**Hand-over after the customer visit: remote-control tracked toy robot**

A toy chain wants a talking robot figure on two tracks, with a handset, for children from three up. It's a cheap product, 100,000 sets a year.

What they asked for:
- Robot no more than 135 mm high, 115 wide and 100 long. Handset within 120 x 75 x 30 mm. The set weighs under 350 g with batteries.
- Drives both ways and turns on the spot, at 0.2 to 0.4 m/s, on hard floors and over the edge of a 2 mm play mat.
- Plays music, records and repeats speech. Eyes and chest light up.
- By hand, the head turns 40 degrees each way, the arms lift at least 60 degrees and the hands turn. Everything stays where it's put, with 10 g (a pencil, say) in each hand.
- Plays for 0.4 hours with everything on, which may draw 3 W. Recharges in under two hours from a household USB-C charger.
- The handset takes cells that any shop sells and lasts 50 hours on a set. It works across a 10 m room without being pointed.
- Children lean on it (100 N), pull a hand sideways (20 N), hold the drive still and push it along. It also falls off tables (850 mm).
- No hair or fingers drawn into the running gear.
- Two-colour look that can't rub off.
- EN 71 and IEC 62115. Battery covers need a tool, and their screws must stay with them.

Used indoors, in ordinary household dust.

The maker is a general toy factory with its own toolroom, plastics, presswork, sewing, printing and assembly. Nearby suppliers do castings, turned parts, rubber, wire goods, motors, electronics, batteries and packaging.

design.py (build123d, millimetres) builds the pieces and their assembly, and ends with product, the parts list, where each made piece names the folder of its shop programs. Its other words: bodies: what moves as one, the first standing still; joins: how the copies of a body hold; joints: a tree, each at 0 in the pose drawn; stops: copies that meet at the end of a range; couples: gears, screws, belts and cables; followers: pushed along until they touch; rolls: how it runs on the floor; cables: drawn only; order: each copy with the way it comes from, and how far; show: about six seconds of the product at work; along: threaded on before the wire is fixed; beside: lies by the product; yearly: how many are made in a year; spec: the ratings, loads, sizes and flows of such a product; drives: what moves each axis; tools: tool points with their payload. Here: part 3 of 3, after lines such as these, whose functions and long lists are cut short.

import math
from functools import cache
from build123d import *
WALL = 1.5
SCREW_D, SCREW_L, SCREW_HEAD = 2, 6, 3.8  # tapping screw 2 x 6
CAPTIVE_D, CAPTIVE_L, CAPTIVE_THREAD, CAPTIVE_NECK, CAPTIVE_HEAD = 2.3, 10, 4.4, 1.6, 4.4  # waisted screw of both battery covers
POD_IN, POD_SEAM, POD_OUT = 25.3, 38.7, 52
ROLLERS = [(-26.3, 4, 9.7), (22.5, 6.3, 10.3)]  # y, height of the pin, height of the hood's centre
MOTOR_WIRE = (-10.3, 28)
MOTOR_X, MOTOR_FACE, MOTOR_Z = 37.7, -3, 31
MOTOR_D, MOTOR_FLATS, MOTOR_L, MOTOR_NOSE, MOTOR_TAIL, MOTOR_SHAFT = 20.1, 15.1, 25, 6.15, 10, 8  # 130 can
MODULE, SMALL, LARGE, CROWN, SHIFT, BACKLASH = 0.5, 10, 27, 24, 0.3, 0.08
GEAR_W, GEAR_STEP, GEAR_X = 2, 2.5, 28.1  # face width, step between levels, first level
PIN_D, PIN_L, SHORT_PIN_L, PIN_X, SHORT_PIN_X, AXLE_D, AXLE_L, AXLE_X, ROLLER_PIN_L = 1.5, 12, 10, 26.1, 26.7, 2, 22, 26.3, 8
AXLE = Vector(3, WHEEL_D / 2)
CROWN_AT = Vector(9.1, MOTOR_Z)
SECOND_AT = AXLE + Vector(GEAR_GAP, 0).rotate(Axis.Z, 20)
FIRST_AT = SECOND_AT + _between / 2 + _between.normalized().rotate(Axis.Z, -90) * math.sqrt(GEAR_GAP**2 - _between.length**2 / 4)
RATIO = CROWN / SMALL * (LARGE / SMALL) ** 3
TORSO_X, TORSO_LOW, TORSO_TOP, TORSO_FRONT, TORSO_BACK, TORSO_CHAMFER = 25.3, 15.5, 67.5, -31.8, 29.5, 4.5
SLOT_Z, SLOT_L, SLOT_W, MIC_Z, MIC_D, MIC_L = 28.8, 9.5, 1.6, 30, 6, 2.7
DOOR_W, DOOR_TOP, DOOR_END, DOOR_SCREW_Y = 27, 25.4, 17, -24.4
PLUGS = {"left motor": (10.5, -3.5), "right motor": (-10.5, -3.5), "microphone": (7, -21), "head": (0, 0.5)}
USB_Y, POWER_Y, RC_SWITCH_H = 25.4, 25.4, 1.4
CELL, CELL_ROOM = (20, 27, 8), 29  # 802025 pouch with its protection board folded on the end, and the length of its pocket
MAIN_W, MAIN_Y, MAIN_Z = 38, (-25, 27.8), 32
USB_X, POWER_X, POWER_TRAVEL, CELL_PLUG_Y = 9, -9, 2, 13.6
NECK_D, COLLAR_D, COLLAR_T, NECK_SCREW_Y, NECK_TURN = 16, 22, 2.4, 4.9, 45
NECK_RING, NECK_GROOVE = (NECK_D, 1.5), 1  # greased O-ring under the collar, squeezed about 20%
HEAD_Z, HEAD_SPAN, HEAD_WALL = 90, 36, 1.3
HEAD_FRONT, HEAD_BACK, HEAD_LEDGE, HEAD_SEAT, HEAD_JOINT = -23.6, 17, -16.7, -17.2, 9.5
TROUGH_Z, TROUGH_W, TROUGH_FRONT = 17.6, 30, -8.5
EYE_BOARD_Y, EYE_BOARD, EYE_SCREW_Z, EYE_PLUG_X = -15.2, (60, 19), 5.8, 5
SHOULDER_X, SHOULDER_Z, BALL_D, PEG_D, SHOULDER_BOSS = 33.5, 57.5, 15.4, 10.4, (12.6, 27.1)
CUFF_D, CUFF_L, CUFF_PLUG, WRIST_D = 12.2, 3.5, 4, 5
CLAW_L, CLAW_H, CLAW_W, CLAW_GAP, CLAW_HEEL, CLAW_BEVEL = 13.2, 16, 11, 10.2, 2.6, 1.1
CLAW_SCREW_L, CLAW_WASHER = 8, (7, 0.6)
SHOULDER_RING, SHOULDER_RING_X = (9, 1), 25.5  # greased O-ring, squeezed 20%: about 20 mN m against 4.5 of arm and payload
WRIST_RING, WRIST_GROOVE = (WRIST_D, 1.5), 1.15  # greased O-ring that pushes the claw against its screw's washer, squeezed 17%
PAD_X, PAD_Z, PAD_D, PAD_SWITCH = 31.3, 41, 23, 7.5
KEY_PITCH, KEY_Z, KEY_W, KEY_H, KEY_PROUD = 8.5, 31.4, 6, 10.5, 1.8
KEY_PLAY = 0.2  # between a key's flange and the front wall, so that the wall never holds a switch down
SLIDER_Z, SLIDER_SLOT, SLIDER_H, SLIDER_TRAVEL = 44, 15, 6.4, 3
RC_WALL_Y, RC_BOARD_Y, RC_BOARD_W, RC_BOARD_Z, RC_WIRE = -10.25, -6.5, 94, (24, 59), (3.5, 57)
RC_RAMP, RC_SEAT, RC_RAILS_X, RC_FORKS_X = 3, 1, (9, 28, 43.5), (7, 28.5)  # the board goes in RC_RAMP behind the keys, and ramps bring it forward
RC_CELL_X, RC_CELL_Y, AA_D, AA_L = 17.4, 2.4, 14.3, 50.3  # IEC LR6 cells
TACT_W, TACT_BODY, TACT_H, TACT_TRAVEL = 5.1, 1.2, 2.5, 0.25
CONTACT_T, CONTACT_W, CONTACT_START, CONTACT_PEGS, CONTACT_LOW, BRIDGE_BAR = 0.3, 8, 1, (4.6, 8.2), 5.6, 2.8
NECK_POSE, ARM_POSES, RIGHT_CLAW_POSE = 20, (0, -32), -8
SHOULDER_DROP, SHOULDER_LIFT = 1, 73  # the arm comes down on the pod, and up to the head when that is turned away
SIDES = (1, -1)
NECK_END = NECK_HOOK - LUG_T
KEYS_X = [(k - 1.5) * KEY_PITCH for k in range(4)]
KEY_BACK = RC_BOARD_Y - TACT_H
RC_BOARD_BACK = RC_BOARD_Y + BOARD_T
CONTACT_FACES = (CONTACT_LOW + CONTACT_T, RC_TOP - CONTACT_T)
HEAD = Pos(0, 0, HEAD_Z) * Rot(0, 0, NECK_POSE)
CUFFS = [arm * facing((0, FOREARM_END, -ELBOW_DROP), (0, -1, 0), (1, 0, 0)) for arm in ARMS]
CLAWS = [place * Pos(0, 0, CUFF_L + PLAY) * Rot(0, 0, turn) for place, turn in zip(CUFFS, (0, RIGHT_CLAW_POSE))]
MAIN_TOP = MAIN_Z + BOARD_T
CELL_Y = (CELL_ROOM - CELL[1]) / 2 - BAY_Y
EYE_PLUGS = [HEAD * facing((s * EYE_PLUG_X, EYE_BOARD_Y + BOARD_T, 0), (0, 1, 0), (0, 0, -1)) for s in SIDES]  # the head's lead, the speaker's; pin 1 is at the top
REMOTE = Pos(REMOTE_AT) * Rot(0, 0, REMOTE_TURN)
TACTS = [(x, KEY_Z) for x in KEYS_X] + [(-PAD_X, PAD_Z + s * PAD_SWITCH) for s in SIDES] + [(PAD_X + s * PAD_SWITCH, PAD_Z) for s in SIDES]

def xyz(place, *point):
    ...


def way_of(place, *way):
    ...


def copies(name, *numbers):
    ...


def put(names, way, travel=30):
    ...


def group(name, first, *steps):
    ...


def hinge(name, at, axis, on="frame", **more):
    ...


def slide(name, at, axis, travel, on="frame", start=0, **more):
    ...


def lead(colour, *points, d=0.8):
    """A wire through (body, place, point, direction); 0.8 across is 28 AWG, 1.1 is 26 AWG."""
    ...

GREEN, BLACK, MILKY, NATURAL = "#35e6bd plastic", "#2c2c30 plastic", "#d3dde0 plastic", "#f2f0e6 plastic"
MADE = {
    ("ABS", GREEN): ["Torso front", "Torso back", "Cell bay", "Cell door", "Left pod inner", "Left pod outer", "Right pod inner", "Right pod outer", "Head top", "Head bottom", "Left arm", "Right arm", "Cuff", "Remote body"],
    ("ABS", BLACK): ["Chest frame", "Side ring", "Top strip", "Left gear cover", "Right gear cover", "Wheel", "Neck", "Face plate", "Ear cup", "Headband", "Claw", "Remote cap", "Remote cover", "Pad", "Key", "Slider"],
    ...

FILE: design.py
BOUGHT = [  # pieces, what is bought, material, finish, grams of each piece
    (["Motor can", "Motor rotor"], "brushed DC motor 130, 3.7 V 1 W, 10000 rpm, knurled shaft, with 100 nF capacitor", "steel DC01", "zinc steel", [15.5, 0.8]),
    (["Speaker"], "speaker 27 mm 8 ohm 1 W", "steel DC01", "zinc steel", [4.5]),
    (["Microphone"], "electret microphone 6 x 2.7", "aluminium 5052-H32", "aluminium", [0.3]),
    (["Lithium cell"], "lithium polymer cell 802025, 3.7 V 300 mAh 10 C, 27 long with protection circuit, 10k thermistor and 35 mm lead", "aluminium 1050-H14", "aluminium", [8.5]),
    (["USB socket"], "USB-C socket, 6 pins, 5 V", "stainless steel 304", "stainless steel", [0.7]),
    (["Power switch", "Power lever"], "slide switch SK12D07, right-angle, 0.3 A", "PA6", BLACK, [0.5, 0.05]),
    (["Two-way plug"], "JST ZH 2-way socket and plug", "PA6", NATURAL, [0.15]),
    (["Head plug"], "JST ZH 4-way socket and plug", "PA6", NATURAL, [0.25]),
    (["Cell plug"], "JST PH 3-way socket and plug", "PA6", NATURAL, [0.4]),
    (["Tact switch", "Tact plunger"], "tact switch TS-1187A, 5.1 x 5.1 x 2.5, 1.6 N", "PA6", BLACK, [0.08, 0.01]),
    (["Remote switch", "Remote lever"], "slide switch, surface mount, 3 mm travel", "PA6", BLACK, [0.15, 0.01]),
]
pieces = {name: {"folder": name.lower().replace(" ", "_"), "material": material, "finish": finish} for (material, finish), names in MADE.items() for name in names}
pieces |= {name: {"bought": bought, "material": material, "finish": finish, "grams": g} for names, bought, material, finish, grams in BOUGHT for name, g in zip(names, grams)}
pieces |= {f"{name} screw": {"bought": f"TAPPING {SCREW_D}x{SCREW_L}"} for name in ("Torso", "Board", "Mount", "Cover", "Pod", "Eye", "Neck", "Head", "Remote")}
for name, bought, d, start, end in (("Door screw", f"captive tapping screw {CAPTIVE_D} x {CAPTIVE_L}, waisted shank", CAPTIVE_D, CAPTIVE_L - CAPTIVE_THREAD, CAPTIVE_L), ("Claw screw", f"washer-head tapping screw {SCREW_D} x {CLAW_SCREW_L}", SCREW_D, 0, CLAW_SCREW_L)):
    pieces[name] = {"bought": bought, "material": "cold-heading steel C10C", "finish": "zinc steel", "threads": [{"male": True, "d": d, "pitch": -0.9, "from": [0, 0, -start], "to": [0, 0, -end]}]}
pieces |= {"Gear pin": {"bought": f"ISO2338 {PIN_D}x{PIN_L}"}, "Short gear pin": {"bought": f"ISO2338 {PIN_D}x{SHORT_PIN_L}"}, "Roller pin": {"bought": f"ISO2338 {PIN_D}x{ROLLER_PIN_L}"}, "Axle": {"bought": f"ISO2338 {AXLE_D}x{AXLE_L}"}, "AA cell": {"bought": "CELL AA", "grams": 23.5}}
pieces |= {name: {"bought": f"ORING {bore}x{cord}"} for name, (bore, cord) in (("Shoulder ring", SHOULDER_RING), ("Wrist ring", WRIST_RING), ("Neck ring", NECK_RING))}

X, Y, UP, DOWN, HERE = (1, 0, 0), (0, 1, 0), (0, 0, 1), (0, 0, -1), Pos()
bodies = {"frame": ["Torso front-1"]}
joints, couples, stops, followers, drives, joins, order, cables = [], [], [], [], [], [], [], []

# Supply rails, drivers and cables
#   VBAT, 3.7 V (3.0 to 4.2), 2 A at most: lithium cell, cell plug, 2 A resettable fuse, and a MOSFET whose gate the power switch works;
#     feeds the motor drivers, the amplifier and the lights.
#   VBUS, 5 V 0.3 A: USB-C socket to the charge lamp beside it and the TP4056 charger, which reads the cell's thermistor over the third wire.
#   +3V0, 100 mA: MCP1700 from VBAT; feeds controller, 2.4 GHz receiver, speech memory and, through a filter, the microphone.
#   Left and right motor, 0.3 A running and 0.5 A at the clutch's slip: an interlocked 1.8 A DRV8837 bridge each, two wires through the pod's mount.
#   Speaker, 0.3 A: PAM8302 bridge amplifier. Eye lights, 40 mA: one transistor. Both by a four-core lead with a plug at each end, pin 1 to pin 1,
#     through the neck to the eye board, on which the speaker's own lead is plugged.
#   Microphone: two wires to its one-transistor amplifier. The power switch cuts both drives; there are no brakes or encoders.
#   Remote, 3 V 30 mA: two AA cells in series over the bridge contact, two wires, 0.1 A resettable fuse, slide switch, diode against reversed cells.
for n, (side, s) in enumerate(zip(("left", "right"), SIDES), 1):
    hand, out, pair = side.title(), (s, 0, 0), (2 * n - 1, 2 * n)
    inner, outer, cover, arm = f"{hand} pod inner-1", f"{hand} pod outer-1", f"{hand} gear cover-1", f"{hand} arm-1"
    first, second = copies("Compound gear", *pair)
    pins = [*copies("Gear pin", *pair), f"Short gear pin-{n}", *copies("Roller pin", *pair)]
    train = [("wheel", AXLE, f"Output gear-{n}"), ("second gear", SECOND_AT, second), ("first gear", FIRST_AT, first), ("crown", CROWN_AT, f"Crown wheel-{n}")]
    for name, at, gear in train:
        bodies[f"{side} {name}"] = [gear]
        joints.append(hinge(f"{side} {name}", (s * (GEAR_X + 2 * GEAR_STEP), at.X, at.Y), X))
    couples += [{"follows": f"{side} {b[0]}", "drive": f"{side} {a[0]}", "ratio": -LARGE / SMALL, "between": [b[2], a[2]]} for a, b in zip(train, train[1:])]
    bodies[f"{side} wheel"] += [f"Clutch-{n}", f"Wheel-{n}", f"Tyre-{n}", f"Axle-{n}"]
    bodies[f"{side} rotor"] = [f"Motor rotor-{n}", f"Pinion-{n}"]
    joints.append(hinge(f"{side} rotor", (s * MOTOR_X, MOTOR_FACE, MOTOR_Z), Y))
    couples.append({"follows": f"{side} rotor", "drive": f"{side} crown", "ratio": -s * CROWN / SMALL, "between": [f"Pinion-{n}", f"Crown wheel-{n}"]})
    # 0.5 mN m at 10,000 rpm through four stages of 90% each; the clutch sets the peak. Output gear, clutch and wheel stand as one body
    drives.append({"joint": f"{side} wheel", "by": [f"Motor can-{n}", f"Motor rotor-{n}"], "rated": 0.015, "peak": 0.03, "speed": round(10000 * 6 / RATIO)})
    for k, end, (y, z, _) in zip(pair, ("front", "rear"), ROLLERS):
        bodies[f"{side} {end} roller"] = [f"Roller-{k}"]
        joints.append(hinge(f"{side} {end} roller", (s * POD_SEAM, y, z), X))
    pose, clear = ARM_POSES[n - 1], {**({"right shoulder": -ARM_POSES[1]} if s > 0 else {}), "neck": s * NECK_TURN - NECK_POSE}
    bodies[f"{side} shoulder"], bodies[f"{side} wrist"] = [arm, f"Cuff-{n}", f"Shoulder ring-{n}", f"Wrist ring-{n}"], [f"Claw-{n}", f"Claw lining-{n}", f"Claw screw-{n}"]
    joints.append(hinge(f"{side} shoulder", (s * TORSO_X, 0, SHOULDER_Z), X, range=[-SHOULDER_LIFT - pose, SHOULDER_DROP - pose], holds_by=[f"Shoulder ring-{n}", "Torso front-1"], after=clear))
    joints.append(hinge(f"{side} wrist", xyz(CUFFS[n - 1], 0, 0, 0), way_of(CUFFS[n - 1], *UP), f"{side} shoulder", holds_by=[f"Wrist ring-{n}", f"Claw-{n}"], after={f"{side} shoulder": -pose}))
    joins += [[f"Pinion-{n}", f"Motor rotor-{n}", "press"], [f"Tyre-{n}", f"Wheel-{n}", "press"], [f"Side ring-{n}", outer, "glue"], [f"Cuff-{n}", arm, "glue"], [f"Pupil-{n}", f"Eye lens-{n}", "glue"], ["Headband-1", f"Ear cup-{n}", "glue"], [f"Claw lining-{n}", f"Claw-{n}", "glue"]]
    joins += [[f"Axle-{n}", f"Wheel-{n}", "press"], *[[pin, inner, "press"] for pin in pins]]
    order += [
        group(f"{side} motor", [f"Motor can-{n}", f"Motor rotor-{n}"], put(f"Pinion-{n}", Y, 10)),
        group(f"{side} wheel", f"Wheel-{n}", put(f"Axle-{n}", out), put(f"Tyre-{n}", out, 15)),
        group(f"{side} outer", outer, put(f"Side ring-{n}", out, 10)),
        group(f"{side} pod", inner, put(pins, out), put(first, out), put(f"Crown wheel-{n}", out), put(second, out), put(f"Output gear-{n}", out),
              put(f"@{side} motor", out), put(cover, out), put(copies("Cover screw", *pair), out), put(f"Clutch-{n}", out), put(f"@{side} wheel", out), put(copies("Roller", *pair), out), put(f"Top strip-{n}", out),
              put(f"@{side} outer", out), put(copies("Pod screw", *pair), (-s, 0, 0))),
        group(f"{side} claw", f"Claw-{n}", put(f"Claw lining-{n}", way_of(CLAWS[n - 1], *X), 15)),
        group(f"{side} cuff", f"Cuff-{n}", put(f"Wrist ring-{n}", way_of(CUFFS[n - 1], *UP), 15), put(f"@{side} claw", way_of(CUFFS[n - 1], *UP), 15), put(f"Claw screw-{n}", way_of(CUFFS[n - 1], *DOWN), 15)),
        group(f"{side} arm", arm, put(f"Shoulder ring-{n}", (-s, 0, 0), 10), put(f"@{side} cuff", way_of(CUFFS[n - 1], *UP), 15)),
        group(f"{side} eye", f"Eye lens-{n}", put(f"Pupil-{n}", way_of(HEAD, 0, -1, 0), 10)),
    ]
    (wire_y, wire_z), (plug_x, plug_y) = MOTOR_WIRE, PLUGS[f"{side} motor"]
    for colour, k in zip(("red", "black"), SIDES):
        cables.append(lead(colour, *[("frame", HERE, at, way) for at, way in [
            ((s * (MOTOR_X + 3 * k), MOTOR_FACE - MOTOR_L + 2, MOTOR_Z - MOTOR_FLATS / 2 - 1.2), DOWN), ((s * (33 + k), -21, 18.6 - 0.5 * k), (-s, 1, 0)), ((s * 29, -14 + 0.5 * k, 19 - 0.5 * k), Y),
            ((s * 29, wire_y + 0.5 * k, wire_z - 3.5), UP), ((s * (POD_IN + 0.6), wire_y + 0.5 * k, wire_z), (-s, 0, 0)), ((s * 23, wire_y + 0.5 * k, wire_z), (-s, 0, 0)),
            ((s * 20.4, wire_y + 0.5 * k, MAIN_Z - 0.5), UP), ((s * 20.4, wire_y + 0.5 * k, MAIN_TOP + 7), UP), ((plug_x + s * 0.75 * k, plug_y, MAIN_TOP + 5.5), DOWN)]]))

for colour, k in zip(("red", "black", "yellow", "white"), (-1.5, -0.5, 0.5, 1.5)):
    x, y = PLUGS["head"]
    cables.append(lead(colour, ("frame", HERE, (x + 1.5 * k, y, MAIN_TOP + 5.5), UP), ("frame", HERE, (x + 1.5 * k, y + 7, 50), UP), ("neck", HEAD, (k, 0, NECK_END - 1), UP), ("neck", HEAD, (k, 0, HEAD_SEAT + 3), UP),
                       ("neck", HEAD, (EYE_PLUG_X, 1.5 - k, -7), UP), ("neck", EYE_PLUGS[0], (1.5 * k, 0, 5.5), DOWN)))
for colour, k in zip(("yellow", "white"), SIDES):  # long enough to be plugged before the head is shut
    cables.append(lead(colour, ("neck", EYE_PLUGS[1], (-0.75 * k, 0, 5.5), UP), *[("neck", HEAD, at, way) for at, way in [
        ((-EYE_PLUG_X - k, 3, -6), Y), ((-EYE_PLUG_X - k, 10, 1), UP), ((-9, 2 * k, TROUGH_Z - HEAD_WALL - 2.7), UP)]]))
for colour, k in zip(("red", "black"), SIDES):
    x, y = PLUGS["microphone"]
    cables.append(lead(colour, *[("frame", HERE, at, way) for at, way in [((k, TORSO_FRONT + WALL + MIC_L, MIC_Z + 1.5), (0, 1, 2)), ((k, -25.5, MAIN_TOP + 6), UP), ((x + 0.75 * k, y, MAIN_TOP + 5.5), DOWN)]]))
    cables.append(lead(colour, *[("frame", REMOTE, at, way) for at, way in [((k * (CONTACT_START + 1), RC_CELL_Y + 2, CONTACT_FACES[1]), DOWN), ((k * 3, RC_CELL_Y + 3, 50), DOWN), ((k * RC_WIRE[0], RC_CELL_Y, 44), (0, -1, 0)), ((k * RC_WIRE[0], -1.5, 52), UP), ((k * RC_WIRE[0], RC_BOARD_BACK, RC_WIRE[1]), (0, -1, 0))]]))
for colour, k in zip(("red", "black", "yellow"), (1, 0, -1)):  # the cell is plugged in while it hangs outside, and its lead is then folded behind it
    cables.append(lead(colour, *[("frame", HERE, at, way) for at, way in [((-6, CELL_Y + CELL[1], 21.5 + 1.2 * k), Y), ((-6, 14, 21.5 + 1.2 * k), Y), ((-2, 18.3, 21.5 + 1.2 * k), X), ((6, 18.3, 21.5 + 1.2 * k), X),
                                                                         ((10, 15, 20.8 + 1.2 * k), (0, -1, 0)), ((6, CELL_PLUG_Y - 1.6, 19.4 + 1.2 * k), (-1, 0, 0)), ((2 * k, CELL_PLUG_Y, MAIN_Z - 8), UP)]], d=1.1))

bodies["neck"] = ["Neck-1", "Neck ring-1", "Head plug-2", "Two-way plug-4", "Head bottom-1", "Head top-1", "Face plate-1", "Eye board-1", "Headband-1", "Speaker-1", *copies("Head screw", 1, 2, 3, 4), *[c for name in ("Eye lens", "Pupil", "Ear cup", "Eye screw", "Neck screw") for c in copies(name, 1, 2)]]
joints.append(hinge("neck", (0, 0, TORSO_TOP), UP, range=[-NECK_TURN - NECK_POSE, NECK_TURN - NECK_POSE], holds_by=["Neck ring-1", "Torso front-1"], after={"right shoulder": -ARM_POSES[1]}))
stops += [{"joint": "neck", "at": s * NECK_TURN - NECK_POSE, "between": ["Neck-1", "Torso back-1"]} for s in SIDES]
bodies["power"] = ["Power lever-1"]
joints.append(slide("power", (POWER_X, POWER_Y, MAIN_TOP + 2.2), X, POWER_TRAVEL, holds_by=["Power lever-1", "Power switch-1"]))
stops += [{"joint": "power", "at": at, "between": ["Power lever-1", "Power switch-1"]} for at in (0, POWER_TRAVEL)]

INWARD, ALONG = way_of(REMOTE, *Y), way_of(REMOTE, *X)
PAD_TILT = round(math.degrees(math.atan(TACT_TRAVEL / (PAD_SWITCH + 0.9))), 1)
for n, (x, z) in enumerate(TACTS, 1):
    bodies[f"switch {n}"] = [f"Tact plunger-{n}"]
    joints.append(slide(f"switch {n}", xyz(REMOTE, x, KEY_BACK, z), INWARD, TACT_TRAVEL))
    followers.append({"joint": f"switch {n}", "between": [f"Tact plunger-{n}", f"Key-{n}" if n <= 4 else f"Pad-{(n - 3) // 2}"], "toward": -1})
    joins.append([f"Tact switch-{n}", "Remote board-1", "solder"])
for n, x in enumerate(KEYS_X, 1):  # a finger presses keys and pads until the switch bottoms; its dome returns them
    bodies[f"key {n}"] = [f"Key-{n}"]
    joints.append(slide(f"key {n}", xyz(REMOTE, x, RC_WALL_Y, KEY_Z), INWARD, TACT_TRAVEL, start=-KEY_PLAY, holds_by="hand"))
    stops.append({"joint": f"key {n}", "at": -KEY_PLAY, "between": [f"Key-{n}", "Remote body-1"]})
for n, (name, x, axis) in enumerate((("travel pad", -PAD_X, ALONG), ("steering pad", PAD_X, UP)), 1):
    bodies[name] = [f"Pad-{n}"]
    joints.append(hinge(name, xyz(REMOTE, x, RC_WALL_Y + 1, PAD_Z), axis, range=[-PAD_TILT, PAD_TILT], holds_by="hand"))
bodies["slider"] = ["Slider-1", "Remote lever-1"]
joints.append(slide("slider", xyz(REMOTE, 0, RC_WALL_Y, SLIDER_Z), ALONG, SLIDER_TRAVEL, holds_by=["Remote lever-1", "Remote switch-1"]))
stops += [{"joint": "slider", "at": at, "between": ["Remote lever-1", "Remote switch-1"]} for at in (0, SLIDER_TRAVEL)]

ON_MAIN_BOARD = ["USB socket-1", "Power switch-1", "Head plug-1", *copies("Two-way plug", 1, 2, 3)]
joins += [[part, "Main board-1", "solder"] for part in ON_MAIN_BOARD + ["Cell plug-1"]]
ON_EYE_BOARD = ["Head plug-2", "Two-way plug-4"]
joins += [[part, "Eye board-1", "solder"] for part in ON_EYE_BOARD] + [["Cell spring-1", "Bridge contact-1", "solder"], ["Cell spring-2", "Cell contact-2", "solder"]]
joins += [["Speaker-1", "Head top-1", "glue"], ["Chest frame-1", "Torso front-1", "glue"], ["Microphone-1", "Torso front-1", "glue"], ["Cell pad-1", "Cell bay-1", "glue"], ["Remote switch-1", "Remote board-1", "solder"]]
joins += [["Remote cover-1", "Bridge contact-1", "stake"], *[["Remote cap-1", c, "stake"] for c in copies("Cell contact", 1, 2)]]
BEHIND = way_of(HEAD, *Y)
from_inside = lambda name, depth: {"put": [name], "path": [[depth * v for v in INWARD], [0, 0, 45]]}
order += [
    group("eye board", "Eye board-1", put(ON_EYE_BOARD, BEHIND, 10)),
    group("face", "Face plate-1", put("@left eye", BEHIND), put("@right eye", BEHIND), put("@eye board", BEHIND), put(copies("Eye screw", 1, 2), BEHIND)),
    group("head top", "Head top-1", put("Speaker-1", DOWN)),
    group("head", "Head bottom-1", put("Neck-1", DOWN), put(copies("Neck screw", 1, 2), UP), put("Neck ring-1", DOWN, 10), put("@face", UP, 45), put(copies("Ear cup", 1, 2), UP), put("@head top", UP), put(copies("Head screw", 1, 2, 3, 4), DOWN), put("Headband-1", UP)),
    group("main board", "Main board-1", put([c for c in ON_MAIN_BOARD if c != "Power switch-1"], UP, 10), put(["Power switch-1", "Power lever-1"], UP, 10), put("Cell plug-1", DOWN, 10)),
    group("cell bay", "Cell bay-1", put("Cell pad-1", DOWN, 15), put("@main board", UP, 15), put(copies("Board screw", 1, 2), UP, 15)),
    group("remote board", "Remote board-1", *[put([f"Tact switch-{n}", f"Tact plunger-{n}"], way_of(REMOTE, 0, -1, 0), 8) for n in range(1, len(TACTS) + 1)], put(["Remote switch-1", "Remote lever-1"], way_of(REMOTE, 0, -1, 0), 8)),
    group("minus contact", "Cell contact-2", put("Cell spring-2", DOWN, 10)),
    group("bridge", "Bridge contact-1", put("Cell spring-1", UP, 10)),
    group("remote cap", "Remote cap-1", put("Cell contact-1", DOWN, 15), put("@minus contact", DOWN, 15)),
    group("remote cover", "Remote cover-1", put("@bridge", UP)),
    group("remote", "Remote body-1", *[from_inside(c, 3.65) for c in copies("Key", 1, 2, 3, 4) + copies("Pad", 1, 2)], from_inside("Slider-1", 3.3),
          {"put": ["@remote board"], "path": [[0, 0, RC_SEAT], [RC_RAMP * (a + b) for a, b in zip(INWARD, UP)], [0, 0, 45]]}, put("@remote cap", UP),
          put(copies("Remote screw", 1, 2), DOWN, 55), put(copies("AA cell", 1, 2), DOWN, 55), put("@remote cover", DOWN), put("Door screw-2", DOWN)),
    {"put": ["Torso front-1"]}, put("Chest window-1", (0, -1, 0)), put("Chest frame-1", (0, -1, 0)), put("Microphone-1", Y, 45), put("@cell bay", Y, 45),
    put("@left pod", Y, 60), put(copies("Mount screw", 1, 2), Y, 60), put("@right pod", Y, 60), put(copies("Mount screw", 3, 4), Y, 60),
    *[{"put": [f"@{side} arm"], "path": [[0, 6.5, 0], [0, 0, 45]]} for side in ("left", "right")], put("@head", Y, 60),
    put("Torso back-1", Y, 70), put(copies("Torso screw", 1, 2, 3, 4), Y, 70), put("Lithium cell-1", DOWN),
    {"put": ["Cell door-1"], "turn": {"at": [0, DOOR_END, TORSO_LOW], "axis": list(X), "angle": 10}, "path": [[0, -3, 0], [0, 0, -30]]}, put("Door screw-1", DOWN), put("@remote", UP, 130),
]

product = {
    "name": "Remote-control tracked toy robot",
    "yearly": 100000,
    "pieces": pieces,
    "bodies": bodies,
    "joins": joins,
    "joints": joints,
    "stops": stops,
    "couples": couples,
    "followers": followers,
    "drives": drives,
    # The rear rollers stand 2.3 clear, so that the tyres still bear with a mat 2 thick under either end
    "rolls": {"along": [0, -1, 0], "wheels": [["left wheel", "Tyre-1"], ["right wheel", "Tyre-2"], ["left front roller", "Roller-1"], ["right front roller", "Roller-3"]]},
    "tools": [{"on": f"Claw-{n}", "at": xyz(place, 0, 0, CUFF_L + CLAW_L * 0.6), "payload_kg": 0.01} for n, place in enumerate(CUFFS, 1)],
    "beside": ["Remote body-1", "Remote cap-1", "Remote cover-1"],
    "cables": cables,
    "order": order,
    # The motors drive only the wheels; head, arms and claws are moved by hand
    "show": [
        {"move": {"power": POWER_TRAVEL, "slider": SLIDER_TRAVEL}, "seconds": 0.3},
        {"light": True, "seconds": 0.3},
        {"move": {"travel pad": PAD_TILT, "roll": 70, "right shoulder": 10}, "seconds": 1.3},
        {"move": {"right wrist": 180}, "seconds": 0.8},
        {"move": {"right shoulder": 25, "left shoulder": -30, "left wrist": 90}, "seconds": 1},
        {"move": {"neck": -45, "left shoulder": -10}, "seconds": 1},
        {"move": {"neck": 0, "left wrist": 0}, "seconds": 0.8},
        {"move": {"travel pad": -PAD_TILT, "roll": 0, "right shoulder": 0, "left shoulder": 0}, "seconds": 1.3},
    ],
    "spec": {"grams": 286, "volts": 3.7, "watts": 3, "run_hours": 0.4},
}
